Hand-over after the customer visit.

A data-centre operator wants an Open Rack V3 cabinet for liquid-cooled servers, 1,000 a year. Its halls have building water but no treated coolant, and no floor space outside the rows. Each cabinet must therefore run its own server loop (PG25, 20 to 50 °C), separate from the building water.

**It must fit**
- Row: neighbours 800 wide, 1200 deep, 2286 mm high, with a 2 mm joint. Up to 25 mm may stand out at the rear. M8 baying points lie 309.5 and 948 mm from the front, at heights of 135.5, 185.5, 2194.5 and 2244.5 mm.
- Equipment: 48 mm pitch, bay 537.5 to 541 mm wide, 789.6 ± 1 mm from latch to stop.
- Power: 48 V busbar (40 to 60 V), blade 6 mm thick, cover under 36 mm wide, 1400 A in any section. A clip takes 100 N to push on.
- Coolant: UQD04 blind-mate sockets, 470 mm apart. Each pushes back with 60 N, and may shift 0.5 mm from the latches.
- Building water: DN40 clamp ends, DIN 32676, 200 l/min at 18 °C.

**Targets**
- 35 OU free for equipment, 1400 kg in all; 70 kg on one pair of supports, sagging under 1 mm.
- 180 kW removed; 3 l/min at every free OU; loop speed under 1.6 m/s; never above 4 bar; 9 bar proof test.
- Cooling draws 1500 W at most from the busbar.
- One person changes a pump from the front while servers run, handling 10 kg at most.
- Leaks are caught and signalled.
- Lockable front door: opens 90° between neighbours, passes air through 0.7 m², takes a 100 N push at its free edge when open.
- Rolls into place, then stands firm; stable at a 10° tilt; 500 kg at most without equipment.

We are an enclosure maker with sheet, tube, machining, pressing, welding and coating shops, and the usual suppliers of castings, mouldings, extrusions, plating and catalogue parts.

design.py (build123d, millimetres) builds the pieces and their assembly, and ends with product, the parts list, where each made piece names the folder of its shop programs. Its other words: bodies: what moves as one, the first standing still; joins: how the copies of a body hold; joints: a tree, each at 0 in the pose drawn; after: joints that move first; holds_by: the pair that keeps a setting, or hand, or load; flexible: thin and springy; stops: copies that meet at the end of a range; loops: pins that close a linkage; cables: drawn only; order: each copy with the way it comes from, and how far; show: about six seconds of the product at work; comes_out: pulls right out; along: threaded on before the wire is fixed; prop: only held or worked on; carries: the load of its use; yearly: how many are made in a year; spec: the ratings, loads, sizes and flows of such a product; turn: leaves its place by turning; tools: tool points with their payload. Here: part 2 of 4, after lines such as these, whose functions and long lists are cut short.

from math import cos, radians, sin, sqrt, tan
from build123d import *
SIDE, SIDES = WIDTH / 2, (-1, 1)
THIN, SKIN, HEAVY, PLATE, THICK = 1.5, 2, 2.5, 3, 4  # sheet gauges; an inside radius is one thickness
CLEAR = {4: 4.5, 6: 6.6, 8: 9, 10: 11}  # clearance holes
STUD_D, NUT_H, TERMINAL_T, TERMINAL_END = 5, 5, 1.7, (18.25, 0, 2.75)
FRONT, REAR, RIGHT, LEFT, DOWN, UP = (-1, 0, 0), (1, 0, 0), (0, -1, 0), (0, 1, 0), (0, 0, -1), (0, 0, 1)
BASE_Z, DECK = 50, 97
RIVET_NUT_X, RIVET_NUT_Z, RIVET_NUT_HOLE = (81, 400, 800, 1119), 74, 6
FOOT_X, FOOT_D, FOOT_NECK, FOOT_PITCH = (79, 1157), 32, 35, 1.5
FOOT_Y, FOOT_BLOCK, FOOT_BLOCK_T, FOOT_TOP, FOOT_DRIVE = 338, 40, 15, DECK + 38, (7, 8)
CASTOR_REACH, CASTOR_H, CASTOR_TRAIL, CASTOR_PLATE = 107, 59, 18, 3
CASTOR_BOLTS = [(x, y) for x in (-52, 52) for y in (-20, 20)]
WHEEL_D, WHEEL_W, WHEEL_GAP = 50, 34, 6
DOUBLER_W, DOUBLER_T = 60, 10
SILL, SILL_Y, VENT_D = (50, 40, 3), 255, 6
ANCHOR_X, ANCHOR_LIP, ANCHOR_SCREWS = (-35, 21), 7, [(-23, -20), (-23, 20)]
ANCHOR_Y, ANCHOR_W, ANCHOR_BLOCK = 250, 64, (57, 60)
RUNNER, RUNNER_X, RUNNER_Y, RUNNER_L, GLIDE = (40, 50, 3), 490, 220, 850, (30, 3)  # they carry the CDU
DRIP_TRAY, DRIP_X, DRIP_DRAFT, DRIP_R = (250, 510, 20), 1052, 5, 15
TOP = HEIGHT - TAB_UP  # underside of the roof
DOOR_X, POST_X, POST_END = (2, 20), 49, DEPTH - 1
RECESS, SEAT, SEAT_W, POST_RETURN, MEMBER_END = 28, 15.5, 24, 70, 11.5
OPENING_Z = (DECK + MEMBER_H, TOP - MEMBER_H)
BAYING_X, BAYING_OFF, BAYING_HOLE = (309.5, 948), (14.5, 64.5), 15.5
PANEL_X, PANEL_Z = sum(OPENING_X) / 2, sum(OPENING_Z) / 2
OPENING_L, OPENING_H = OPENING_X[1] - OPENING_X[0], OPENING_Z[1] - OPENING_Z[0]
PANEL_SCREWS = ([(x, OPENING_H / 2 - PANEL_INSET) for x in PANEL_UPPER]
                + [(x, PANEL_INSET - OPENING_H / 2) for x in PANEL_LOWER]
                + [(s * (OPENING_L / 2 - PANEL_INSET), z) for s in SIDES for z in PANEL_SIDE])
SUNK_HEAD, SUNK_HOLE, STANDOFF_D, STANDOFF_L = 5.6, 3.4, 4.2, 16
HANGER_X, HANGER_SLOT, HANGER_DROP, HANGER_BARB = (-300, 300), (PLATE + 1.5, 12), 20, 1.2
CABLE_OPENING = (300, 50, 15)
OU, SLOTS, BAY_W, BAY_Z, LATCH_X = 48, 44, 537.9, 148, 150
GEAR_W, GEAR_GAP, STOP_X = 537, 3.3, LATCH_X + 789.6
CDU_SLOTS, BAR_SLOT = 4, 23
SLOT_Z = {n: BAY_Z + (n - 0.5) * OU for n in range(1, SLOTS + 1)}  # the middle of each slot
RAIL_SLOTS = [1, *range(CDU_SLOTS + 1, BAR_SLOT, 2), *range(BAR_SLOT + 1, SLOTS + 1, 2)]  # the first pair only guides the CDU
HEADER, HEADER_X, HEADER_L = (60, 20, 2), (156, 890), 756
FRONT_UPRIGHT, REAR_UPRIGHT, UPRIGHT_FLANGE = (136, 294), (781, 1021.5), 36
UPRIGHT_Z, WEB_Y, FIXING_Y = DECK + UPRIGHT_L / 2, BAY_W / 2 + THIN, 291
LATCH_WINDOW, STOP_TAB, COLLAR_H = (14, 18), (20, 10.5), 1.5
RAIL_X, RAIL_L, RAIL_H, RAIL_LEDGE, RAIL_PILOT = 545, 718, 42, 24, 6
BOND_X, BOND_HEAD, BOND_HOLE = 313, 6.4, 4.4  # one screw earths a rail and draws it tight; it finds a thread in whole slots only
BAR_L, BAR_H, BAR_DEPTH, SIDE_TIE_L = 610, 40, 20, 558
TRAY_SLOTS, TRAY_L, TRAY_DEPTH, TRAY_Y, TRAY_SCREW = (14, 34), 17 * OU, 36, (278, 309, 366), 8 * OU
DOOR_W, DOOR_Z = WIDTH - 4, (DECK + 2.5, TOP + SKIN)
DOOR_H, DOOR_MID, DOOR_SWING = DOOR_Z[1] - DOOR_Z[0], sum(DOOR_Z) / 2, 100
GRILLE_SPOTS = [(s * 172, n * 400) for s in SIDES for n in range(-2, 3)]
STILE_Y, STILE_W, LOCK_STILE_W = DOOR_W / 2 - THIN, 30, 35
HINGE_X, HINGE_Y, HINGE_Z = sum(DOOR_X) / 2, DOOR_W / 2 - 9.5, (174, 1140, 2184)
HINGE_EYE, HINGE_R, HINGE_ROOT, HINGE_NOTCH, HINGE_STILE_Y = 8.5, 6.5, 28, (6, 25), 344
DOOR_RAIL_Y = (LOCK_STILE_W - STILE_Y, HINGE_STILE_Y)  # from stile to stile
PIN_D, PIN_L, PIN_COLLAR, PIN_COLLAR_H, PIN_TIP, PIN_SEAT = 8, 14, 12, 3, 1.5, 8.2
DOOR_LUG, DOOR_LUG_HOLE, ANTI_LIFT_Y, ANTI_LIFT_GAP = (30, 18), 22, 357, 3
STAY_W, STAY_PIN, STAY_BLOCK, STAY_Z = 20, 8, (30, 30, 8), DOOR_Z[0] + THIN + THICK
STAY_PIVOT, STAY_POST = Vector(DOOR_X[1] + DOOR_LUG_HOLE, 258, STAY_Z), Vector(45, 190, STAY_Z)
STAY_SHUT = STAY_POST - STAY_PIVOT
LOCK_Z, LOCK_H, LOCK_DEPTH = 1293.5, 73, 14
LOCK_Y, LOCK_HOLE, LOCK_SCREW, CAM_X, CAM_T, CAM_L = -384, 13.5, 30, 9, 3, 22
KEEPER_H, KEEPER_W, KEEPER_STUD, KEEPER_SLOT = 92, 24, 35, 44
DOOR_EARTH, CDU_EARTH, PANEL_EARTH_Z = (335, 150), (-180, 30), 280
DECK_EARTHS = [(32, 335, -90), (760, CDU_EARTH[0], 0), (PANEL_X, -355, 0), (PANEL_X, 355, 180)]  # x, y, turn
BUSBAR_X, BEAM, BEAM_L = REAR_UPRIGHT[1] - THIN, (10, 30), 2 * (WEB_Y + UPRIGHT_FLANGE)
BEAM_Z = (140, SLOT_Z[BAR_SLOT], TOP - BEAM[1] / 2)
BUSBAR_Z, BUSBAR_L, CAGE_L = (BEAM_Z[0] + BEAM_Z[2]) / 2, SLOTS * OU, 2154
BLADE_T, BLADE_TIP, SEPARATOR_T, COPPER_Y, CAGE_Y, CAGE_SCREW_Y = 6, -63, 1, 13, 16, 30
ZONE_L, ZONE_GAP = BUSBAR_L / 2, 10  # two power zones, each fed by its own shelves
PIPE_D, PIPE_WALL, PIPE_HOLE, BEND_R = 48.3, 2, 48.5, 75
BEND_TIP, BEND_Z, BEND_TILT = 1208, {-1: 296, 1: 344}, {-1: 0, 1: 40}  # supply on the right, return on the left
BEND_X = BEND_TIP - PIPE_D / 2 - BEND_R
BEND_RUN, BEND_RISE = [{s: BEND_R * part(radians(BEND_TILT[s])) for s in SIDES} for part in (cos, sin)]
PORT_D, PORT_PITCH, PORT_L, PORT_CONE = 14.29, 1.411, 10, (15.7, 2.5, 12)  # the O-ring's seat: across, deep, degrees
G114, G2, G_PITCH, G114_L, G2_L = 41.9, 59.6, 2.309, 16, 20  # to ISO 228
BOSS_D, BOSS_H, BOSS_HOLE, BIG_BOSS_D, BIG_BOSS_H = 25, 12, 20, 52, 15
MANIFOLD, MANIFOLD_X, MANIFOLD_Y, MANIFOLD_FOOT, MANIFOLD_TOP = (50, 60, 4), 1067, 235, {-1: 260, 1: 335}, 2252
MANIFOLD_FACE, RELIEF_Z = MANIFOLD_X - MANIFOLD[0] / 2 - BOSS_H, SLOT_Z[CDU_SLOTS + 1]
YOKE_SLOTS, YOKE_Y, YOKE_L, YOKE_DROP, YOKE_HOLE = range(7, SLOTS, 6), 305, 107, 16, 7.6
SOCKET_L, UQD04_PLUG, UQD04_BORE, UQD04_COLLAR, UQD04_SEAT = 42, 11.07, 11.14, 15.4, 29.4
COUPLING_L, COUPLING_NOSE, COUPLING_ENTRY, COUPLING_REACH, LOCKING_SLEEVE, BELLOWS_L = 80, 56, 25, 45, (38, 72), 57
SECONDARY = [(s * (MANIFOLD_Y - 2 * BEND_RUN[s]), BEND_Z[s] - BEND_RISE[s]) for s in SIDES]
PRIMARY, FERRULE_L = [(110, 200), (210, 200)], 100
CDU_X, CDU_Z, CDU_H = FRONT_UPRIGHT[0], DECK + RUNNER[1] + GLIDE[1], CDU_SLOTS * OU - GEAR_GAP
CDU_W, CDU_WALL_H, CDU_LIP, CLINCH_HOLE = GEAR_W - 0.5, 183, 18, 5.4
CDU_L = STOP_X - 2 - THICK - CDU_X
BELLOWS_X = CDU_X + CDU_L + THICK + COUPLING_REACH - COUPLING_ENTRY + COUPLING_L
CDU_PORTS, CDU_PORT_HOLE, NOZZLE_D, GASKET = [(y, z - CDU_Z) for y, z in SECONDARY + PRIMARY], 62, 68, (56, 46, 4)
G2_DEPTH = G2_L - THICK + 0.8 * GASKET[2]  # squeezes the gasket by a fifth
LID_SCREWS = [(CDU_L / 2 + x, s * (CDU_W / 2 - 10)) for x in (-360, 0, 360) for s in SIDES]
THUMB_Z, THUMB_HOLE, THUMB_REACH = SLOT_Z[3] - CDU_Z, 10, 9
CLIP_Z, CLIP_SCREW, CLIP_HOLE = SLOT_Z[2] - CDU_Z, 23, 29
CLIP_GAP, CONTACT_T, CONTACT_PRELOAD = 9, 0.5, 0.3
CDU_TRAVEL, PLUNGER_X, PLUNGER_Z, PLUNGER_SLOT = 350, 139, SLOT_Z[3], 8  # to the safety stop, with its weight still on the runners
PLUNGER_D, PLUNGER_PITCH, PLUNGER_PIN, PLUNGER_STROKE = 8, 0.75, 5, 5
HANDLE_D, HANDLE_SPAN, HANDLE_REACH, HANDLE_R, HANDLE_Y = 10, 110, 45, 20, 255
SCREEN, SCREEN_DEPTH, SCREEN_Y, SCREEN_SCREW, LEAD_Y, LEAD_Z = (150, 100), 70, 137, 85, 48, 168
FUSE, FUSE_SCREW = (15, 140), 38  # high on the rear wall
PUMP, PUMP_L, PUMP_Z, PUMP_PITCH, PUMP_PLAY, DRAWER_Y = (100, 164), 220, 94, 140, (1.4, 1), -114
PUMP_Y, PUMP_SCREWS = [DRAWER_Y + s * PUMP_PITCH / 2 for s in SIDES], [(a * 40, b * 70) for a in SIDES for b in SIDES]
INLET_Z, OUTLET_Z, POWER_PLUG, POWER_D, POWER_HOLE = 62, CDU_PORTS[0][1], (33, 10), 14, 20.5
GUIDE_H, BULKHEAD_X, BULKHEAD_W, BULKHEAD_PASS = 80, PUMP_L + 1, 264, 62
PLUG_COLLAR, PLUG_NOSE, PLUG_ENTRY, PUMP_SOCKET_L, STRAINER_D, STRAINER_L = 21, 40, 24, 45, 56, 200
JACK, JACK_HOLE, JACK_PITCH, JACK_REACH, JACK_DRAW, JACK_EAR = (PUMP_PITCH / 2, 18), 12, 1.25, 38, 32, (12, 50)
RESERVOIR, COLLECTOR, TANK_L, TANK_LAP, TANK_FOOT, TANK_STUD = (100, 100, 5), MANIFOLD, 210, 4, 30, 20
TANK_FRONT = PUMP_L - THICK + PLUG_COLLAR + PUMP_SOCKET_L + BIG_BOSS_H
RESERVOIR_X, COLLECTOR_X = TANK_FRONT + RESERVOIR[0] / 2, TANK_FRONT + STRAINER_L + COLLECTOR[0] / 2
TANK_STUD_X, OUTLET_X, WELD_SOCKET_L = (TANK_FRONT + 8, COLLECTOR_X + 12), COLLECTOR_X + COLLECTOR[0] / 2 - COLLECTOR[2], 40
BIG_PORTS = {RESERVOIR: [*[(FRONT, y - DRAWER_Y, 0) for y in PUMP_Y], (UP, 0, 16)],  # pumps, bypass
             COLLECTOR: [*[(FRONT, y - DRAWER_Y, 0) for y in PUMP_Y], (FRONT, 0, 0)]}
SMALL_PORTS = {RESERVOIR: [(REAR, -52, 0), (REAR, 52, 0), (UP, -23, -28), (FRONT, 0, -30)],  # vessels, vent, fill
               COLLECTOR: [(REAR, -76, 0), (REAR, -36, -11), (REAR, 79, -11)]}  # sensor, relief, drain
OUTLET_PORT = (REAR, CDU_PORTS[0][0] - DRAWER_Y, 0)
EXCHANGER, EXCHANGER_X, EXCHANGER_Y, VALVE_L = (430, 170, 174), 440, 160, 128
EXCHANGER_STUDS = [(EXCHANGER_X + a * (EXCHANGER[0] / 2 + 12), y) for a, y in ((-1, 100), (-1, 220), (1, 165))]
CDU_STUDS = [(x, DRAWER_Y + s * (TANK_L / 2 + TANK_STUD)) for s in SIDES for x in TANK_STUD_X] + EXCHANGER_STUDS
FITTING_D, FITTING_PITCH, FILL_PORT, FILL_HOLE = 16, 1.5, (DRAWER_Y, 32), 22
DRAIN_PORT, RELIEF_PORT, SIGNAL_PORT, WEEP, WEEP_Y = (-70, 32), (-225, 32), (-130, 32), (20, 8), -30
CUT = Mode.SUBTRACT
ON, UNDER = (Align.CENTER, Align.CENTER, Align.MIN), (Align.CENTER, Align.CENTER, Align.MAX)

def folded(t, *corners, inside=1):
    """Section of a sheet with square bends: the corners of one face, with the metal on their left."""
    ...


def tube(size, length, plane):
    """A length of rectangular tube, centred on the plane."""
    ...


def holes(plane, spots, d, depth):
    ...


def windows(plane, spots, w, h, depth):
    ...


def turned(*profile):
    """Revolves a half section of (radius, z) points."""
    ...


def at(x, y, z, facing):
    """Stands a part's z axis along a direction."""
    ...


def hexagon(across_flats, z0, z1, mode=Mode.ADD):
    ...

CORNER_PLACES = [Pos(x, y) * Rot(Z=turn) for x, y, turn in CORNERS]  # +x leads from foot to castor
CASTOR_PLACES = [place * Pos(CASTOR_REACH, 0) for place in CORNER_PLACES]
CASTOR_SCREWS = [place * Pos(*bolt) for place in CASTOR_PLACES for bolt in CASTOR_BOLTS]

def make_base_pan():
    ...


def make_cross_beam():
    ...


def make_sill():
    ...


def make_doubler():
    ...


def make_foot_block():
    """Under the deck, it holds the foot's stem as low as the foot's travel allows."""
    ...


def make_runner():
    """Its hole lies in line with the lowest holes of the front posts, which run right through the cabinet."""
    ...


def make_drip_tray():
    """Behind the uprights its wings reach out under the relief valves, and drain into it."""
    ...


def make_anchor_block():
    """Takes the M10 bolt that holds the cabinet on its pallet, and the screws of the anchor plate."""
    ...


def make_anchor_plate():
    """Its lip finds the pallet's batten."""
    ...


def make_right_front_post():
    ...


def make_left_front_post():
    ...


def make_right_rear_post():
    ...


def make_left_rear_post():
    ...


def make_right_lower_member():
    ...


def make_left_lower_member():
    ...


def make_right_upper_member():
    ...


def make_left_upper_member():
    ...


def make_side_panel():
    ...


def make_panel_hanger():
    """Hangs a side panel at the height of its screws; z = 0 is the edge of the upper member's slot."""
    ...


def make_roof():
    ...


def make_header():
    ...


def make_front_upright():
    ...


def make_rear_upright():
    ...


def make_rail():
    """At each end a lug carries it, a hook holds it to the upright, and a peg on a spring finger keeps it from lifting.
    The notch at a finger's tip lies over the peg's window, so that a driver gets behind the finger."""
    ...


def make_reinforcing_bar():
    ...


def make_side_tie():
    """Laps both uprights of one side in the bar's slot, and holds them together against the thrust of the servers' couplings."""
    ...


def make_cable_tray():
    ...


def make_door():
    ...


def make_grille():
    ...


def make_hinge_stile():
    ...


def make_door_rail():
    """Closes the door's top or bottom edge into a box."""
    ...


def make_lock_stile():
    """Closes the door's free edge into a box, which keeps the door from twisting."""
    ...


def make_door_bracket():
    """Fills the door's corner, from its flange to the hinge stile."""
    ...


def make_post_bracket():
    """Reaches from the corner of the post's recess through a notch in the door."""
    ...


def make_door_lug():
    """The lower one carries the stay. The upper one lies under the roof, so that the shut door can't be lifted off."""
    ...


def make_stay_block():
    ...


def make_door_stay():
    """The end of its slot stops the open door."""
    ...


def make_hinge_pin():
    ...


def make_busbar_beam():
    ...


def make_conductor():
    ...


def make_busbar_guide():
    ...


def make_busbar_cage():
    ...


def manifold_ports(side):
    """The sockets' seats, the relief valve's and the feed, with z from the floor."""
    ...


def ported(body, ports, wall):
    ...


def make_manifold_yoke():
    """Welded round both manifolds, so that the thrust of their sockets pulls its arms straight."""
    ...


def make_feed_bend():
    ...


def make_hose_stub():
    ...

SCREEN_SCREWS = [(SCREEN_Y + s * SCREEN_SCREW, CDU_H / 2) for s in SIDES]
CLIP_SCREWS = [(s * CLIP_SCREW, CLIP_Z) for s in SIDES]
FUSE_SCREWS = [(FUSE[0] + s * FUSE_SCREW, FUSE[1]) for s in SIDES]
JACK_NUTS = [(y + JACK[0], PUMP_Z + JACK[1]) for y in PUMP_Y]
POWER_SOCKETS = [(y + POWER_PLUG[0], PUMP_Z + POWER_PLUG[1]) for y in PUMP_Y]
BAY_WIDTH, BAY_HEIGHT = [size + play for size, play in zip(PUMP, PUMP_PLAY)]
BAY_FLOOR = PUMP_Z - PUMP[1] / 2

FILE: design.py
def make_cdu_tray():
    y, h = CDU_W / 2, CDU_WALL_H
    with BuildPart() as p:
        with BuildSketch(Plane.YZ):
            add(folded(SKIN, (CDU_LIP - y, h), (-y, h), (-y, 0), (y, 0), (y, h), (y - CDU_LIP, h)))
        extrude(amount=CDU_L)
        with BuildSketch(Plane.XZ.offset(y)):  # the plunger stops the unit at the rear end of this slot
            with Locations((PLUNGER_X + CDU_TRAVEL + PLUNGER_PIN / 2, PLUNGER_Z - CDU_Z)):
                RectangleRounded(CDU_TRAVEL + 2 * PLUNGER_PIN, PLUNGER_SLOT, 3, align=(Align.MAX, Align.CENTER))
        extrude(amount=-SKIN, mode=CUT)
        holes(Plane.XY, CDU_STUDS, STUD_D, SKIN)
        holes(Plane.XY.offset(h), LID_SCREWS, CLINCH_HOLE, SKIN)
    return p.part


def make_cdu_front():
    with BuildPart() as p:
        with BuildSketch(Plane.YZ):
            with Locations((0, CDU_H / 2)):
                RectangleRounded(BAR_L, CDU_H, 5)
            with Locations((SCREEN_Y, CDU_H / 2)):
                RectangleRounded(SCREEN[0] + 1, SCREEN[1] + 1, 2, mode=CUT)
            with Locations(*[(y, BAY_FLOOR + BAY_HEIGHT / 2) for y in PUMP_Y]):
                RectangleRounded(BAY_WIDTH, BAY_HEIGHT, SKIN, mode=CUT)
        extrude(amount=-THICK)
        holes(Plane.YZ, [(s * FIXING_Y, THUMB_Z) for s in SIDES], THUMB_HOLE, THICK)
        holes(Plane.YZ, SCREEN_SCREWS, 4, THICK)
        holes(Plane.YZ, JACK_NUTS, BAYING_HOLE, THICK)
        holes(Plane.YZ, [FILL_PORT], FITTING_D, THICK)
    return p.part


def make_cdu_rear():
    with BuildPart() as p:
        with BuildSketch(Plane.YZ):
            RectangleRounded(CDU_W, CDU_WALL_H, 2 * SKIN, align=(Align.CENTER, Align.MIN))
        extrude(amount=THICK)
        holes(Plane.YZ, CDU_PORTS, CDU_PORT_HOLE, THICK)
        holes(Plane.YZ, [(0, CLIP_Z)], CLIP_HOLE, THICK)
        holes(Plane.YZ, CLIP_SCREWS + FUSE_SCREWS, 4, THICK)
        holes(Plane.YZ, [DRAIN_PORT, RELIEF_PORT, SIGNAL_PORT], FITTING_D, THICK)
        holes(Plane.YZ, [CDU_EARTH], STUD_D, THICK)
        windows(Plane.YZ, [(WEEP_Y, WEEP[1] / 2)], *WEEP, THICK)  # a leak runs out here, into the drip tray
    return p.part


def make_cdu_lid():
    with BuildPart() as p:
        with BuildSketch():
            with Locations((CDU_L / 2 + 2, 0)):
                RectangleRounded(CDU_L, CDU_W - 2 * SKIN, 3)
        extrude(amount=THIN)
        holes(Plane.XY, LID_SCREWS, CLEAR[4] + 1, THIN)
    return p.part


def make_handle():
    y = HANDLE_SPAN / 2
    with BuildPart() as p:
        with BuildLine():
            FilletPolyline((0, -y), (-HANDLE_REACH, -y), (-HANDLE_REACH, y), (0, y), radius=HANDLE_R)
        with BuildSketch(Plane((0, -y), z_dir=(-1, 0, 0))):
            Circle(HANDLE_D / 2)
        sweep()
    return p.part


def make_pump_guide():
    """One lies under each pump and one, turned over, above it. Their sides back the front where the jack screws pull on it."""
    y = BAY_WIDTH / 2 + SKIN
    with BuildPart() as p:
        with BuildSketch(Plane.YZ):
            add(folded(SKIN, (-y, GUIDE_H), (-y, -SKIN), (y, -SKIN), (y, GUIDE_H)))
        extrude(amount=BULKHEAD_X)
    return p.part


def make_pump_bulkhead():
    with BuildPart() as p:
        with BuildSketch(Plane.YZ):
            with Locations((DRAWER_Y, SKIN)):
                RectangleRounded(BULKHEAD_W, CDU_WALL_H - SKIN - 0.5, 3, align=(Align.CENTER, Align.MIN))
        extrude(amount=SKIN)
        holes(Plane.YZ, [(y, z) for y in PUMP_Y for z in (INLET_Z, OUTLET_Z)], BULKHEAD_PASS, SKIN)
        holes(Plane.YZ, POWER_SOCKETS, POWER_HOLE, SKIN)
        holes(Plane.YZ, [FILL_PORT], FILL_HOLE, SKIN)
    return p.part


def make_pump_front():
    """The drawer's face, with an ear for its jack screw."""
    with BuildPart() as p:
        with BuildSketch() as outline:
            Rectangle(PUMP[0] + 10, PUMP[1] + 12)
            with Locations((0, JACK[1])):
                Rectangle(JACK[0] + JACK_EAR[0], JACK_EAR[1], align=(Align.MIN, Align.CENTER))
            fillet(outline.vertices(), 4)
        extrude(amount=-THICK)
        holes(Plane.XY, PUMP_SCREWS, 5.5, THICK)
        holes(Plane.XY, [JACK], JACK_HOLE, THICK)
    return p.part


def tank_seat(size, face, y, off):
    return at(off, y, size[1] / 2, UP) if face == UP else at(face[0] * size[0] / 2, y, off, face)


def tank_ports(size):
    big = BIG_PORTS[size] + [OUTLET_PORT] * (size == COLLECTOR)
    return [(tank_seat(size, *port), d) for ports, d in ((big, PIPE_HOLE), (SMALL_PORTS[size], BOSS_HOLE)) for port in ports]


def make_reservoir():
    return ported(tube(RESERVOIR, TANK_L, Plane.XZ), tank_ports(RESERVOIR), RESERVOIR[2])


def make_collector():
    return ported(tube(COLLECTOR, TANK_L, Plane.XZ), tank_ports(COLLECTOR), COLLECTOR[2])

def tank_cap():
    """Closes one end of both tanks, ties them together against the pumps' thrust, and is their foot."""
    front, rear = TANK_FRONT - TANK_LAP, COLLECTOR_X + COLLECTOR[0] / 2 + TANK_LAP
    low, high = INLET_Z + RESERVOIR[1] / 2 + TANK_LAP, OUTLET_Z + COLLECTOR[1] / 2 + TANK_LAP
    with BuildPart() as p:
        with BuildSketch(Plane.YZ.offset(front)):
            add(folded(THICK, (0, high), (0, SKIN), (TANK_FOOT, SKIN)))
        extrude(amount=rear - front)
        with BuildSketch(Plane.XZ):
            Polygon((front, low), (front + RESERVOIR[0] + 2 * TANK_LAP, low), (front + STRAINER_L, high), (front, high), align=None)
        extrude(amount=-THICK, mode=CUT)
        holes(Plane.XY.offset(SKIN), [(x, TANK_STUD) for x in TANK_STUD_X], CLEAR[6], THICK)
    return p.part


def make_right_tank_cap():
    return mirror(tank_cap(), Plane.XZ)


def make_left_tank_cap():
    with BuildPart() as p:
        add(tank_cap())
        holes(Plane.XZ, [(RESERVOIR_X, INLET_Z)], PIPE_HOLE, THICK)
    return p.part


# Bought parts

def make_button_screw(d, length):
    head, h, key = {6: (10.5, 3.3, 4), 8: (14, 4.4, 5)}[d]
    with BuildPart() as p:
        turned((0, -length), (d / 2, -length), (d / 2, 0), (head / 2, 0), (head / 2, 0.4 * h), (0.3 * head, h), (0, h))
        hexagon(key, 0.4 * h, h, CUT)
    return p.part


def make_cap_screw(d, length):
    r = 0.75 * d + 0.5
    with BuildPart() as p:
        turned((0, -length), (d / 2, -length), (d / 2, 0), (r, 0), (r, d), (0, d))
        hexagon(d - 1, d / 2, d, CUT)
    return p.part


def make_sunk_screw(d, length, head):
    with BuildPart() as p:
        turned((0, -length), (d / 2, -length), (d / 2, (d - head) / 2), (head / 2, 0), (0, 0))
        hexagon(d / 2 + 0.5, -1.2, 0, CUT)
    return p.part


def make_stay_screw():
    r, shoulder = STAY_PIN / 2, PLATE + 0.5
    with BuildPart() as p:
        turned((0, -5), (3, -5), (3, 0), (r, 0), (r, shoulder), (6.5, shoulder), (6.5, shoulder + 3), (0, shoulder + 3))
        hexagon(4, shoulder, shoulder + 3, CUT)
    return p.part


def make_screw_ferrule(d, hole):
    bore = d / 2 + 0.05
    with BuildPart() as p:
        turned((bore, -THICK), (hole / 2, -THICK), (hole / 2, 0), (hole / 2 + 2, 0), (hole / 2 + 2, 10), (bore, 10))
    return p.part


def make_captive_screw(d, reach, knob, knob_h):
    with BuildPart() as p:
        turned((0, -reach), (d / 2, -reach), (d / 2, 10), (knob / 2, 10), (knob / 2, 10 + knob_h), (0, 10 + knob_h))
    return p.part


def make_jack_screw():
    """A key seats the drawer against the running loop's pressure."""
    with BuildPart() as p:
        add(make_captive_screw(8, JACK_REACH, 28, 14))
        hexagon(6, 18, 24, CUT)
    return p.part


def make_nut(d):
    across_flats, h = {4: (7, 5), 10: (16, 8.4), 20: (24, 5)}[d]
    with BuildPart() as p:
        hexagon(across_flats, 0, h)
        Hole(d / 2)
    return p.part


def make_flange_nut():
    with BuildPart() as p:
        hexagon(8, 0, NUT_H)
        Cylinder(5.9, 1, align=ON)
        Hole(STUD_D / 2)
    return p.part


def make_clinch_nut():
    with BuildPart() as p:
        turned((2, -0.9), (CLINCH_HOLE / 2, -0.9), (CLINCH_HOLE / 2, 0), (3.95, 0), (3.95, 2), (2, 2))
    return p.part


def make_sleeve(d, bore, length):
    with BuildPart() as p:
        Cylinder(d / 2, length, align=ON)
        Hole(bore / 2)
    return p.part


def make_stud(length):
    with BuildPart() as p:
        Cylinder(STUD_D / 2, length, align=ON)
    return p.part


def make_weld_stud():
    with BuildPart() as p:
        turned((0, 0), (6.5, 0), (6.5, 1), (2.24, 1), (2.24, 2), (2.5, 2), (2.5, 11.5), (2, 12), (0, 12))
    return p.part


def make_baying_nut():
    with BuildPart() as p:
        hexagon(13, -SKIN, -0.3)
        with Locations((0, 0, -SKIN)):
            Cylinder(9, 7, align=UNDER)
        Hole(4)
    return p.part


def make_rivet_nut():
    r = RIVET_NUT_HOLE / 2
    with BuildPart() as p:
        turned((2, -10), (r, -10), (r, 0), (3.45, 0), (3.45, 0.5), (2, 0.5))
    return p.part


def make_ring_terminal():
    with BuildPart() as p:
        with BuildSketch():
            SlotCenterPoint((3.5, 0), (0, 0), 9.5)
        extrude(amount=TERMINAL_T)
        with Locations(at(*TERMINAL_END, FRONT)):
            Cylinder(2.75, 8, align=ON)
        Hole(2.65)
    return p.part


def make_grommet():
    w, h, r = CABLE_OPENING
    with BuildPart() as p:
        for grow, z0, z1, mode in ((0, 0, SKIN, Mode.ADD), (4, -1, 0, Mode.ADD), (4, SKIN, SKIN + 1, Mode.ADD), (-1.5, -1, SKIN + 1, CUT)):
            with BuildSketch(Plane.XY.offset(z0)):
                RectangleRounded(w + 2 * grow, h + 2 * grow, r + grow)
            extrude(amount=z1 - z0, mode=mode)
    return p.part


def make_hose_grommet():
    r = FILL_HOLE / 2
    with BuildPart() as p:
        turned((8, -2), (r + 2, -2), (r + 2, 0), (r, 0), (r, SKIN), (r + 2, SKIN), (r + 2, SKIN + 2), (8, SKIN + 2))
    return p.part


def make_glide():
    with BuildPart() as p:
        Box(RUNNER_L, *GLIDE, align=ON)
        chamfer(p.edges().filter_by(Axis.Y).group_by(Axis.Z)[-1], 1.5)
    return p.part


def make_foot():
    """A spanner turns it by the hexagon under the base, or a socket by the one on top."""
    r, (across_flats, h) = FOOT_D / 2, FOOT_DRIVE
    with BuildPart() as p:
        turned((0, 0), (r - 6, 0), (r, 13), (r, 21), (5, 26), (5, FOOT_TOP - h), (0, FOOT_TOP - h))
        fillet(p.edges().filter_by(GeomType.CIRCLE).group_by(SortBy.RADIUS)[-1], 7)
        hexagon(16, FOOT_NECK - 7, FOOT_NECK)
        hexagon(across_flats, FOOT_TOP - h, FOOT_TOP)
    return p.part


AXLE_Z = WHEEL_D / 2 - CASTOR_H


def make_castor_plate():
    with BuildPart() as p:
        with BuildSketch():
            RectangleRounded(124, 60, 8)
        extrude(amount=-CASTOR_PLATE)
        Cylinder(28, 5.5, align=UNDER)
        holes(Plane.XY, CASTOR_BOLTS, CLEAR[8], CASTOR_PLATE)
    return p.part


def make_castor_fork():
    w = WHEEL_W + WHEEL_GAP / 2
    with BuildPart() as p:
        with Locations((0, 0, -5.5)):
            Cylinder(28, 2.5, align=UNDER)
        with BuildSketch(Plane.XZ):
            Polygon((-27, -8), (-CASTOR_TRAIL - 11, AXLE_Z - 11), (-CASTOR_TRAIL + 11, AXLE_Z - 11), (22, -8), align=None)
        extrude(amount=WHEEL_GAP / 2 - 0.5, both=True)
        with Locations(Plane((-CASTOR_TRAIL, 0, AXLE_Z), z_dir=(0, 1, 0))):
            Cylinder(6, 2 * w)
            with Locations(*[(0, 0, s * (w - 1)) for s in SIDES]):
                Cylinder(16.5, 2)
    return p.part


def make_castor_wheel():
    with BuildPart() as p:
        Cylinder(WHEEL_D / 2, WHEEL_W)
        fillet(p.edges().filter_by(GeomType.CIRCLE), 3)
        with Locations((0, 0, WHEEL_W / 2)):
            CounterBoreHole(6.05, 17, 2.3)
    return p.part


def make_lock_case():
    with BuildPart() as p:
        Box(21, LOCK_H, LOCK_DEPTH, align=ON)
        Cylinder(LOCK_HOLE / 2 - 0.25, DOOR_X[1] - DOOR_X[0], align=UNDER)
        with Locations((-5.2, 5.2, CAM_X + CAM_T / 2)):  # room for the cam
            Box(20, CAM_L + 6, CAM_T + 0.2, align=(Align.MIN, Align.MAX, Align.CENTER), mode=CUT)
        with Locations((0, 0, CAM_X)):
            Cylinder(4.6, 40, align=UNDER, mode=CUT)
        with Locations(*[(0, s * LOCK_SCREW, LOCK_DEPTH) for s in SIDES]):
            CounterBoreHole(CLEAR[4] / 2, 4, LOCK_DEPTH - 4)
    return p.part


def make_lock_cam():
    nose = DOOR_X[0] - DOOR_X[1]
    with BuildPart() as p:
        with BuildSketch(Plane.XY.offset(CAM_X)):
            SlotCenterPoint((CAM_L / 2 - 2.5, 0), (0, 0), 10)
        extrude(amount=CAM_T)
        with Locations((0, 0, nose)):
            Cylinder(4.5, CAM_X - nose, align=ON)
            Box(1.5, 6.5, 12, align=ON, mode=CUT)  # keyway
    return p.part


def make_plunger_body():
    with BuildPart() as p:
        hexagon(10, 0, 12)
        Cylinder(PLUNGER_D / 2, 5, align=UNDER)
        Hole(PLUNGER_PIN / 2 + 0.05)
    return p.part


def make_plunger_pin():
    r, tip = PLUNGER_PIN / 2, -5 - PLUNGER_STROKE
    with BuildPart() as p:
        turned((0, tip), (r, tip), (r, 12), (7.5, 12), (7.5, 19), (10.5, 22), (10.5, 26), (0, 26))
    return p.part


def make_port_boss():
    r, (across, deep, angle), pilot = PORT_D / 2, PORT_CONE, BOSS_HOLE / 2 - 0.1
    throat = across / 2 - deep * tan(radians(angle))
    with BuildPart() as p:
        turned((r, -THICK), (pilot, -THICK), (pilot, 0), (BOSS_D / 2, 0), (BOSS_D / 2, BOSS_H), (across / 2, BOSS_H),
               (throat, BOSS_H - deep), (r, BOSS_H - deep - throat + r))
    return p.part


def make_big_boss():
    r, pilot = G114 / 2, PIPE_D / 2
    with BuildPart() as p:
        turned((r, -THICK), (pilot, -THICK), (pilot, 0), (BIG_BOSS_D / 2, 0), (BIG_BOSS_D / 2, BIG_BOSS_H), (r, BIG_BOSS_H))
    return p.part


def port_fitting(*body):
    """A 9/16-18 stud under a hexagon of 22, with a half section above it."""
    with BuildPart() as p:
        hexagon(22, 0, 8)
        turned((0, 0), (4.5, 0), (4.5, -PORT_L), (PORT_D / 2, -PORT_L), (PORT_D / 2, 8), *body)
    return p.part


def make_socket():
    """UQD04 blind-mate socket; its valve is shut."""
    bore, mouth, top = UQD04_BORE / 2, UQD04_COLLAR / 2 + 0.1, SOCKET_L
    seat = top - UQD04_SEAT
    return port_fitting((10.9, 8), (10.9, top), (mouth + 2, top), (mouth, top - 3), (mouth, seat + 18.9), (bore, seat + 16),
                        (bore, seat - 0.5), (0, seat - 0.5))


def make_valve():
    return port_fitting((5, 8), (5, 12), (9, 12), (9, 18), (0, 18))


RELIEF_L, SENSOR_L, TAIL_L, BYPASS_REACH, BYPASS_TAIL_L = 42, 55, 25, 40, 50


def make_relief_valve():
    return port_fitting((10, 8), (10, 30), (5, 30), (5, RELIEF_L), (0, RELIEF_L))


def make_air_vent():
    return port_fitting((14, 8), (14, 40), (4, 40), (4, 46), (0, 46))


def make_hose_tail():
    return port_fitting((5, 8), (5, TAIL_L), (0, TAIL_L))


def make_sensor():
    return port_fitting((10, 8), (10, 45), (6, 45), (6, SENSOR_L), (0, SENSOR_L))


def make_vessel():
    with BuildPart() as p:
        add(port_fitting((PORT_D / 2, 12), (50, 12), (50, 192), (0, 192)))
        fillet(p.edges().filter_by(GeomType.CIRCLE).group_by(SortBy.RADIUS)[-1], 25)
    return p.part


def big_fitting(*body):
    """A G 1 1/4 stud of bore 32, with a half section above it."""
    with BuildPart() as p:
        turned((16, -G114_L), (G114 / 2, -G114_L), (G114 / 2, 0), *body)
    return p.part


def make_pump_plug():
    nose, tip = PLUG_NOSE / 2, PLUG_COLLAR + PLUG_ENTRY
    return big_fitting((25, 0), (25, PLUG_COLLAR - 1), (nose, PLUG_COLLAR - 1), (nose, tip - 2), (nose - 1.5, tip), (16, tip))


def make_pump_socket():
    r, top = PLUG_NOSE / 2 + 0.05, PUMP_SOCKET_L
    return big_fitting((27, 0), (27, top), (r + 3, top), (r, top - 4), (r, top - PLUG_ENTRY - 1), (16, top - PLUG_ENTRY - 1))


def make_strainer():
    """Its barrel unscrews from its head once the drawer is out."""
    r, floor = STRAINER_D / 2, STRAINER_L - G114_L - 1
    return big_fitting((r, 0), (r, 29), (r - 1, 30), (r, 31), (r, STRAINER_L), (G114 / 2, STRAINER_L), (G114 / 2, floor), (16, floor))


def make_bypass_tail():
    """Long enough to hold the whole bypass hose clear of the valve while that is screwed in."""
    return big_fitting((24, 0), (24, 10), (16, 10), (16, BYPASS_TAIL_L), (13, BYPASS_TAIL_L), (13, 0))


BYPASS_RISE = OUTLET_Z - INLET_Z - RESERVOIR[1] / 2 - BIG_BOSS_H


def make_bypass_valve():
    """Gives the pumps a way back to the reservoir when few servers are in."""
    with BuildPart() as p:
        add(big_fitting((24, 0), (24, 38), (12, 40), (12, 50), (0, 50), (0, 0), (16, 0)))
        with Locations(at(0, 0, BYPASS_RISE, REAR)):
            Cylinder(16, BYPASS_REACH, align=ON)
    return p.part


def g2_fitting(*body, length=G2_L):
    """A G 2 stud, with a half section above it."""
    with BuildPart() as p:
        turned((GASKET[1] / 2, -length), (G2 / 2, -length), (G2 / 2, 0), (NOZZLE_D / 2 + 1, 0), *body)
    return p.part


def make_coupling_plug():
    r, nose, collar = NOZZLE_D / 2 + 1, COUPLING_NOSE / 2, COUPLING_REACH - COUPLING_ENTRY - 2
    return g2_fitting((r, collar), (nose, collar), (nose, COUPLING_REACH - 2), (nose - 1.5, COUPLING_REACH), (GASKET[1] / 2, COUPLING_REACH))


def make_ferrule():
    """Takes the site's hose: clamp ferrule DN40 to DIN 32676, series B."""
    r, bore = PIPE_D / 2, PIPE_D / 2 - PIPE_WALL
    return g2_fitting((NOZZLE_D / 2 + 1, 12), (r, 12), (r, FERRULE_L - 5.5), (32, FERRULE_L - 2.9), (32, FERRULE_L), (bore, FERRULE_L))


def make_coupling_socket():
    r, bore, (z0, z1), top = COUPLING_NOSE / 2 + 0.1, PIPE_D / 2 - PIPE_WALL, LOCKING_SLEEVE, COUPLING_L
    floor = top - COUPLING_ENTRY - 1
    with BuildPart() as p:
        turned((bore, 0), (PIPE_D / 2, 0), (PIPE_D / 2, 12), (35, 18), (35, z0), (33, z0), (33, z1), (35, z1), (35, top),
               (r + 3, top), (r, top - 5), (r, floor), (bore, floor))
    return p.part


def make_coupling_sleeve():
    """A quarter turn of its lever first locks socket and plug together, and then opens their valves."""
    z0, z1 = LOCKING_SLEEVE
    with BuildPart() as p:
        with Locations(at(0, 0, (z0 + z1) / 2, RIGHT)):
            Cylinder(6, 110, align=ON)
        with Locations((0, 0, (z0 + z1) / 2)):
            Cylinder(40, z1 - z0 - 0.2)
        Hole(33.05)
    return p.part


def make_bellows():
    r = PIPE_D / 2
    with BuildPart() as p:
        turned((r - PIPE_WALL, 0), (r, 0), (r, 8), (30, 11), (30, BELLOWS_L - 11), (r, BELLOWS_L - 8), (r, BELLOWS_L), (r - PIPE_WALL, BELLOWS_L))
    return p.part


def g2_port(place):
    with Locations(place):
        Cylinder(G2 / 2, G2_DEPTH, align=UNDER, mode=CUT)
        Cylinder(GASKET[1] / 2, G2_DEPTH + 6, align=UNDER, mode=CUT)


def make_weld_socket():
    r = PIPE_D / 2
    with BuildPart() as p:
        turned((r - PIPE_WALL, 0), (r, 0), (r, 8), (NOZZLE_D / 2, 14), (NOZZLE_D / 2, WELD_SOCKET_L), (r - PIPE_WALL, WELD_SOCKET_L))
        g2_port(Pos(Z=WELD_SOCKET_L))
    return p.part


ACTUATOR_TOP = 120


def make_control_valve():
    """Throttles the facility water, to hold the supply at its set point and over the dew point."""
    with BuildPart() as p:
        add(g2_fitting((NOZZLE_D / 2 + 1, VALVE_L), (GASKET[1] / 2, VALVE_L), length=G2_L - THICK))
        with Locations(at(0, ACTUATOR_TOP, VALVE_L / 2, LEFT)):
            Cylinder(15, ACTUATOR_TOP - 30, align=UNDER)
            Box(66, 105, 60, align=UNDER)
        g2_port(Pos(Z=VALVE_L))
    return p.part


PUMP_PORTS = [(0, z - PUMP_Z) for z in (INLET_Z, OUTLET_Z)]


def make_pump():
    """Canned pump with its drive, and a check valve in the outlet. Both ports and the power plug face the rear, along z."""
    with BuildPart() as p:
        with BuildSketch():
            RectangleRounded(*PUMP, 4)
        extrude(amount=PUMP_L)
        chamfer(p.edges().group_by(Axis.Z)[-1], 2)
        rear = Plane.XY.offset(PUMP_L)
        holes(rear, PUMP_PORTS, G114, G114_L + 1)
        holes(Plane.XY, PUMP_SCREWS, 5, 10)
        with Locations(rear), Locations(POWER_PLUG):
            Cylinder(POWER_D / 2, 14, align=ON)
    return p.part


def make_power_socket():
    r = POWER_D / 2 + 0.1
    with BuildPart() as p:
        turned((r + 2.5, -2), (13, -2), (13, 0), (10, 0), (10, 13), (0, 13), (0, 10), (r, 10), (r, 1))
    return p.part


EXCHANGER_PORTS = [(CDU_L - setback, y, z) for setback, (y, z) in zip((0, 0, VALVE_L), CDU_PORTS[1:])]


def make_exchanger():
    """Stands in the CDU's own frame, with its outlet toward the reservoir."""
    length, width, _ = EXCHANGER
    with BuildPart() as p:
        with Locations((EXCHANGER_X, EXCHANGER_Y, SKIN + THICK)):
            Box(*EXCHANGER, align=ON)
            fillet(p.edges().filter_by(Axis.Y), 6)
            Box(length + 44, width - 16, THICK, align=UNDER)
        for x, y, z in EXCHANGER_PORTS:
            with Locations(at(x, y, z, REAR)):
                Cylinder(NOZZLE_D / 2, x - EXCHANGER_X, align=UNDER)
            g2_port(at(x, y, z, REAR))
        with Locations(at(RESERVOIR_X, EXCHANGER_Y - width / 2, INLET_Z, RIGHT)):
            add(make_hose_stub())
        holes(Plane.XY.offset(SKIN), EXCHANGER_STUDS, CLEAR[6], THICK)
    return p.part


def panel_fitting(*body):
    """An M16 x 1.5 stud through the CDU's wall, with a hose's or a lead's end inside."""
    with BuildPart() as p:
        hexagon(20, 0, 6)
        turned((0, -TAIL_L), (5, -TAIL_L), (5, -8), (FITTING_D / 2, -8), (FITTING_D / 2, 6), *body)
    return p.part


def make_tap():
    """Its spout points down."""
    with BuildPart() as p:
        add(panel_fitting((9, 6), (9, 32), (0, 32)))
        with Locations(at(0, 0, 22, RIGHT)):
            Cylinder(5, 24, align=ON)
    return p.part


def make_sensor_socket():
    return panel_fitting((9, 6), (9, 16), (0, 16))


def make_leak_sensor():
    with BuildPart() as p:
        Box(40, 20, 10, align=ON)
    return p.part


def make_controller():
    with BuildPart() as p:
        with BuildSketch():
            RectangleRounded(2 * SCREEN_SCREW + 16, SCREEN[1] + 16, 6)
        extrude(amount=-4)
        Box(*SCREEN, SCREEN_DEPTH, align=ON)
        windows(Plane.XY.offset(-4), [(0, 0)], SCREEN[0] - 10, SCREEN[1] - 10, 1)
        holes(Plane.XY, [(s * SCREEN_SCREW, 0) for s in SIDES], CLEAR[4], 4)
    return p.part


def make_fuse_holder():
    with BuildPart() as p:
        Box(2 * FUSE_SCREW + 14, 26, 4, align=ON)
        Box(56, 26, 24, align=ON)
        holes(Plane.XY, [(s * FUSE_SCREW, 0) for s in SIDES], CLEAR[4], 4)
    return p.part


def make_busbar_clip(gap=CLIP_GAP):
    with BuildPart() as p:
        Box(2 * CLIP_SCREW + 12, 30, 3, align=ON)
        Cylinder(11, 15, align=UNDER)
        with BuildSketch(Plane.XZ):
            Polygon((0, 0), (9.5, 0), (9.5, 39), (gap / 2 + 3, 39), (gap / 2, 34), (gap / 2, 12), (0, 12), align=None)
            mirror(about=Plane.YZ)
        extrude(amount=11, both=True)
        holes(Plane.XY, [(s * CLIP_SCREW, 0) for s in SIDES], CLEAR[4], 3)
    return p.part


def make_clip_contact():
    """A spring leaf in the clip's jaw, which the blade presses aside."""
    root, crown = CLIP_GAP / 2 - CONTACT_T, BLADE_T / 2 - CONTACT_PRELOAD
    face = [(root, 12), (root, 16), (crown, 27), (crown, 29), (root - 0.5, 34)]
    with BuildPart() as p:
        with BuildSketch(Plane.XZ):
            Polygon(*face, *[(x + CONTACT_T, z) for x, z in reversed(face)], align=None)
        extrude(amount=10, both=True)
    return p.part


GEAR_L = STOP_X - CDU_X  # the latches that hold it in the front windows are left out
GEAR_REAR = Plane.YZ.offset(GEAR_L).shift_origin((GEAR_L, 0, OU / 2 - THIN))

def gear(slots):
    """The customer's equipment: a chassis to Open Rack with its busbar clip."""
    with BuildPart() as p:
        Box(GEAR_L, GEAR_W, slots * OU - GEAR_GAP, align=(Align.MIN, Align.CENTER, Align.MIN))
        fillet(p.edges().filter_by(Axis.X), 3)
        with Locations(GEAR_REAR):
            add(make_busbar_clip(gap=BLADE_T))
    return p.part


def make_power_shelf():
    return gear(1)


def make_server():
    """It takes the sockets of both its slots, with UQD04 plugs."""
    mouth, r, collar = MANIFOLD_FACE - SOCKET_L - STOP_X, UQD04_PLUG / 2, UQD04_COLLAR / 2
    tip = mouth + UQD04_SEAT
    with BuildPart() as plug:
        turned((0, 0), (10, 0), (10, mouth - 0.5), (collar, mouth - 0.5), (collar, tip - 25.7), (5.7, tip - 25.7), (5.7, tip - 21.5),
               (collar, tip - 21), (collar, tip - 19), (r, tip - 16.1), (r, tip - 1), (r - 0.7, tip), (0, tip))
    with BuildPart() as p:
        add(gear(2))
        with Locations(GEAR_REAR), Locations(*[(s * MANIFOLD_Y, z) for s in SIDES for z in (0, OU)]):
            add(plug.part)
    return p.part


# Places

TURN = {-1: Rot(), 1: Rot(Z=180)}
FLIP = {-1: Rot(), 1: Rot(X=180)}
CDU = Pos(CDU_X, 0, CDU_Z)
BUSBAR = Pos(BUSBAR_X, 0, BUSBAR_Z)
ZONES = [BUSBAR * Pos(Z=s * ZONE_L / 2) for s in SIDES]
PANELS = [Pos(PANEL_X, s * SIDE, PANEL_Z) * TURN[s] for s in SIDES]
PANEL_FIXINGS = [panel * at(x, 0, z, RIGHT) for panel in PANELS for x, z in PANEL_SCREWS]
ANCHORS = [Pos(x, s * ANCHOR_Y, BASE_Z) * Rot(Z=turn) for x, turn in zip(FOOT_X, (0, 180)) for s in SIDES]
CASTORS = [place * Pos(Z=DECK - PLATE) for place in CASTOR_PLACES]
FORKS = [place * Rot(Z=swivel) for place, swivel in zip(CASTORS, (0, 0, 90, 90))]
AXLES = [fork * Pos(-CASTOR_TRAIL, 0, AXLE_Z) for fork in FORKS]
TRAYS = [Pos(CDU_X, s * FIXING_Y, SLOT_Z[n]) * FLIP[s] for s in SIDES for n in TRAY_SLOTS]
LOCK = at(DOOR_X[1], LOCK_Y, LOCK_Z, REAR)
KEEPER_STUDS = [at(DOOR_X[1] + KEEPER_W / 2, RECESS - SIDE, LOCK_Z + s * KEEPER_STUD, LEFT) for s in SIDES]
EARTHS = [at(DOOR_X[0], *DOOR_EARTH, REAR) * Rot(Z=180), CDU * at(CDU_L, *CDU_EARTH, REAR) * Rot(Z=-90),
          *[Pos(x, y, DECK - PLATE) * Rot(Z=turn) for x, y, turn in DECK_EARTHS]]
PANEL_EARTHS = [panel * at(0, THIN, PANEL_EARTH_Z - PANEL_Z, LEFT) for panel in PANELS]
TERMINALS = [stud * Pos(Z=t) for stud, t in zip(EARTHS + PANEL_EARTHS, (THIN, THICK, *4 * [PLATE], 1, 1))]
ON_BOSS, ON_BIG_BOSS = Pos(Z=BOSS_H), Pos(Z=BIG_BOSS_H)
COLUMNS = {s: Pos(MANIFOLD_X, s * MANIFOLD_Y) for s in SIDES}
YOKES = [Pos(REAR_UPRIGHT[1], 0, SLOT_Z[n]) for n in YOKE_SLOTS]
CAPS = [COLUMNS[s] * at(0, 0, z, way) for s in SIDES for z, way in ((MANIFOLD_FOOT[s], DOWN), (MANIFOLD_TOP, UP))]
SOCKET_SEATS, RELIEF_SEATS = [[COLUMNS[s] * seat for s in SIDES for seat, _ in manifold_ports(s)[which]]
                              for which in (slice(-2), slice(-2, -1))]
BENDS = [Pos(BEND_X, s * (MANIFOLD_Y - BEND_RUN[s]), BEND_Z[s]) * Rot(X=90 + s * (90 + BEND_TILT[s])) for s in SIDES]
COUPLINGS = [at(BELLOWS_X, y, z, FRONT) for y, z in SECONDARY]
PLUNGER = at(CDU_X + PLUNGER_X, -WEB_Y - HEAVY - COLLAR_H, PLUNGER_Z, RIGHT)
THUMBS = [CDU * at(-THICK, s * FIXING_Y, THUMB_Z, FRONT) for s in SIDES]
*NOZZLES, CLIP, DRAIN_TAP, RELIEF_OUTLET, SENSOR_SOCKET = [CDU * at(CDU_L + THICK, y, z, REAR)
                                                           for y, z in (*CDU_PORTS, (0, CLIP_Z), DRAIN_PORT, RELIEF_PORT, SIGNAL_PORT)]
FILL_TAP = CDU * at(-THICK, *FILL_PORT, FRONT) * Rot(Z=180)
CONTROL_VALVE = CDU * at(*EXCHANGER_PORTS[2], REAR)
LEAK_SENSORS = [CDU * Pos(CDU_L - 40, WEEP_Y, SKIN), Pos(DRIP_X, SIGNAL_PORT[0], DECK + SKIN)]
TANKS = {RESERVOIR: CDU * Pos(RESERVOIR_X, DRAWER_Y, INLET_Z), COLLECTOR: CDU * Pos(COLLECTOR_X, DRAWER_Y, OUTLET_Z)}
BIG_SEATS, SMALL_SEATS = [[TANKS[size] * tank_seat(size, *port) for size in TANKS for port in ports[size]]
                          for ports in (BIG_PORTS, SMALL_PORTS)]
*INLETS, BYPASS_VALVE = [seat * ON_BIG_BOSS for seat in BIG_SEATS[:3]]
*OUTLETS, BYPASS_TAIL = [seat * ON_BIG_BOSS for seat in BIG_SEATS[3:]]
*VESSELS, AIR_VENT, FILL_TAIL, SENSOR, RELIEF_VALVE, DRAIN_TAIL = [seat * ON_BOSS for seat in SMALL_SEATS]
DRAWERS = [CDU * at(-THICK, y, PUMP_Z, REAR) for y in PUMP_Y]
JACKS = [CDU * at(-2 * THICK, y, z, FRONT) for y, z in JACK_NUTS]
POWER_SEATS = [CDU * at(BULKHEAD_X, y, z, REAR) for y, z in POWER_SOCKETS]

if __name__ == "__main__":
    m4, m5, m6, m8 = make_cap_screw(4, 8), make_cap_screw(5, 10), make_button_screw(6, 8), make_button_screw(8, 16)
    panel_screw, bonding_screw = make_sunk_screw(3, 8, SUNK_HEAD), make_sunk_screw(4, 6, BOND_HEAD)
    stud, nut, clinch_nut, standoff = make_stud(12), make_flange_nut(), make_clinch_nut(), make_sleeve(STANDOFF_D, 3, STANDOFF_L)
    cross_beam, sill, doubler, anchor_plate = make_cross_beam(), make_sill(), make_doubler(), make_anchor_plate()
    front_upright, rear_upright, header, rail = make_front_upright(), make_rear_upright(), make_header(), make_rail()
    side_panel, baying_nut, rivet_nut, foot, cable_tray = make_side_panel(), make_baying_nut(), make_rivet_nut(), make_foot(), make_cable_tray()
    castor_plate, castor_fork, castor_wheel = make_castor_plate(), make_castor_fork(), make_castor_wheel()
    grille, door_lug, hinge_pin, terminal = make_grille(), make_door_lug(), make_hinge_pin(), make_ring_terminal()
    beam, conductor, guide, cage = make_busbar_beam(), make_conductor(), make_busbar_guide(), make_busbar_cage()
    yoke, bend, boss, socket, valve = make_manifold_yoke(), make_feed_bend(), make_port_boss(), make_socket(), make_valve()
    handle, relief_valve, tap, gasket = make_handle(), make_relief_valve(), make_tap(), make_sleeve(*GASKET)
    assembly = Compound(children=[
        Pos(Z=DECK) * make_base_pan(),  # Base pan-1
        *[Pos(x, 0, BASE_Z) * Rot(Z=turn) * cross_beam for x, turn in zip(FOOT_X, (0, 180))],  # Cross beam
        *[place * Pos(Z=PLATE) * make_anchor_block() for place in ANCHORS],  # Anchor block
        *[Pos(sum(FOOT_X) / 2, s * SILL_Y, DECK - PLATE - SILL[1] / 2) * sill for s in SIDES],  # Sill
        *[place * Pos(Z=DECK) * doubler for place in CORNER_PLACES],  # Doubler
        *[place * Pos(Z=DECK - PLATE - FOOT_BLOCK_T) * make_foot_block() for place in CORNER_PLACES],  # Foot block
        *[Pos(RUNNER_X, s * RUNNER_Y, DECK + RUNNER[1] / 2) * make_runner() for s in SIDES],  # Runner
        *[Pos(RUNNER_X, s * RUNNER_Y, DECK + RUNNER[1]) * make_glide() for s in SIDES],  # Glide
        Pos(DRIP_X, 0, DECK) * make_drip_tray(),  # Drip tray-1
        *[Pos(FRONT_UPRIGHT[0], s * WEB_Y, UPRIGHT_Z) * FLIP[s] * front_upright for s in SIDES],  # Front upright
        *[Pos(REAR_UPRIGHT[0], s * WEB_Y, UPRIGHT_Z) * FLIP[s] * rear_upright for s in SIDES],  # Rear upright
        *[Pos(RAIL_X, s * WEB_Y, SLOT_Z[BAR_SLOT]) * TURN[s] * make_side_tie() for s in SIDES],  # Side tie
        *[Pos(x, 0, TOP - HEADER[1] / 2) * header for x in HEADER_X],  # Header
        *[Pos(REAR_UPRIGHT[1] + BEAM[0] / 2, 0, z) * beam for z in BEAM_Z],  # Busbar beam
        Pos(0, -SIDE, DECK) * make_right_front_post(),  # Right front post-1
        Pos(0, SIDE, DECK) * make_left_front_post(),  # Left front post-1
        Pos(0, -SIDE, DECK) * make_right_rear_post(),  # Right rear post-1
        Pos(0, SIDE, DECK) * make_left_rear_post(),  # Left rear post-1
        Pos(PANEL_X, -SIDE, OPENING_Z[0]) * make_right_lower_member(),  # Right lower member-1
        Pos(PANEL_X, -SIDE, OPENING_Z[1]) * make_right_upper_member(),  # Right upper member-1
        Pos(PANEL_X, SIDE, OPENING_Z[0]) * make_left_lower_member(),  # Left lower member-1
        Pos(PANEL_X, SIDE, OPENING_Z[1]) * make_left_upper_member(),  # Left upper member-1
        Pos(Z=TOP) * make_roof(),  # Roof-1
        *[Pos(PANEL_X, s * FOOT_Y, TOP) * make_grommet() for s in SIDES],  # Grommet
        *[at(x, s * SIDE, z + way * off, (0, s, 0)) * baying_nut
          for s in SIDES for z, way in zip(OPENING_Z, SIDES) for x in BAYING_X for off in BAYING_OFF],  # Baying nut
        *[at(x, s * SIDE, RIVET_NUT_Z, (0, s, 0)) * rivet_nut for s in SIDES for x in RIVET_NUT_X],  # Rivet nut
        *[place * side_panel for place in PANELS],  # Side panel
        *[place * Pos(x, 0, OPENING_H / 2 - HANGER_DROP) * make_panel_hanger() for place in PANELS for x in HANGER_X],  # Panel hanger
        *[place * Pos(Z=-SEAT - SKIN) * standoff for place in PANEL_FIXINGS],  # Standoff
        *[place * panel_screw for place in PANEL_FIXINGS],  # Panel screw
        *[place * foot for place in CORNER_PLACES],  # Foot
        *[place * Pos(Z=DECK + DOUBLER_T) * make_nut(10) for place in CORNER_PLACES],  # Foot lock nut
        *[place * castor_plate for place in CASTORS],  # Castor plate
        *[place * castor_fork for place in FORKS],  # Castor fork
        *[place * at(0, s * (WHEEL_W + WHEEL_GAP) / 2, 0, (0, s, 0)) * castor_wheel for place in AXLES for s in SIDES],  # Castor wheel
        *[place * at(0, 0, DECK - PLATE - CASTOR_PLATE, DOWN) * m8 for place in CASTOR_SCREWS],  # Castor screw
        *[place * anchor_plate for place in ANCHORS],  # Anchor plate
        *[place * at(x, y, -SKIN, DOWN) * make_button_screw(6, 12) for place in ANCHORS for x, y in ANCHOR_SCREWS],  # Anchor screw
        *[Pos(RAIL_X, s * WEB_Y, SLOT_Z[n] - OU / 2) * TURN[s] * rail for s in SIDES for n in RAIL_SLOTS],  # Rail
        *[at(RAIL_X - BOND_X, s * BAY_W / 2, SLOT_Z[n], (0, -s, 0)) * bonding_screw for s in SIDES for n in RAIL_SLOTS],  # Bonding screw
        Pos(CDU_X, 0, SLOT_Z[BAR_SLOT]) * make_reinforcing_bar(),  # Reinforcing bar-1
        *[at(CDU_X - HEAVY, s * FIXING_Y, SLOT_Z[BAR_SLOT], FRONT) * m6 for s in SIDES],  # Bar screw
        *[place * cable_tray for place in TRAYS],  # Cable tray
        *[place * at(-THIN, 0, s * TRAY_SCREW, FRONT) * m6 for place in TRAYS for s in SIDES],  # Tray screw
        at(DOOR_X[0], 0, DOOR_MID, REAR) * make_door(),  # Door-1
        *[at(DOOR_X[0] + THIN, y, DOOR_MID + z, REAR) * grille for y, z in GRILLE_SPOTS],  # Grille
        Pos(DOOR_X[1], -STILE_Y, DOOR_MID) * make_lock_stile(),  # Lock stile-1
        Pos(DOOR_X[1], HINGE_STILE_Y, DOOR_MID) * make_hinge_stile(),  # Hinge stile-1
        *[Pos(DOOR_X[1], sum(DOOR_RAIL_Y) / 2, z - s * THIN) * Rot(X=-s * 90) * make_door_rail() for s, z in zip(SIDES, DOOR_Z)],  # Door rail
        *[Pos(HINGE_X, HINGE_Y, z) * make_door_bracket() for z in HINGE_Z],  # Door bracket

        *[Pos(HINGE_X, HINGE_Y, z - PIN_COLLAR_H) * make_post_bracket() for z in HINGE_Z],  # Post bracket
        *[Pos(HINGE_X, HINGE_Y, z) * hinge_pin for z in HINGE_Z],  # Hinge pin
        Pos(STAY_PIVOT) * Pos(X=-DOOR_LUG_HOLE) * door_lug,  # Door lug-1
        Pos(DOOR_X[1], ANTI_LIFT_Y, TOP - ANTI_LIFT_GAP) * door_lug,  # Door lug-2
        Pos(STAY_POST) * Pos(Z=-STAY_BLOCK[2]) * make_stay_block(),  # Stay block-1
        Plane(STAY_PIVOT, x_dir=STAY_SHUT, z_dir=UP).location * make_door_stay(),  # Door stay-1
        *[Pos(spot) * make_stay_screw() for spot in (STAY_PIVOT, STAY_POST)],  # Stay screw
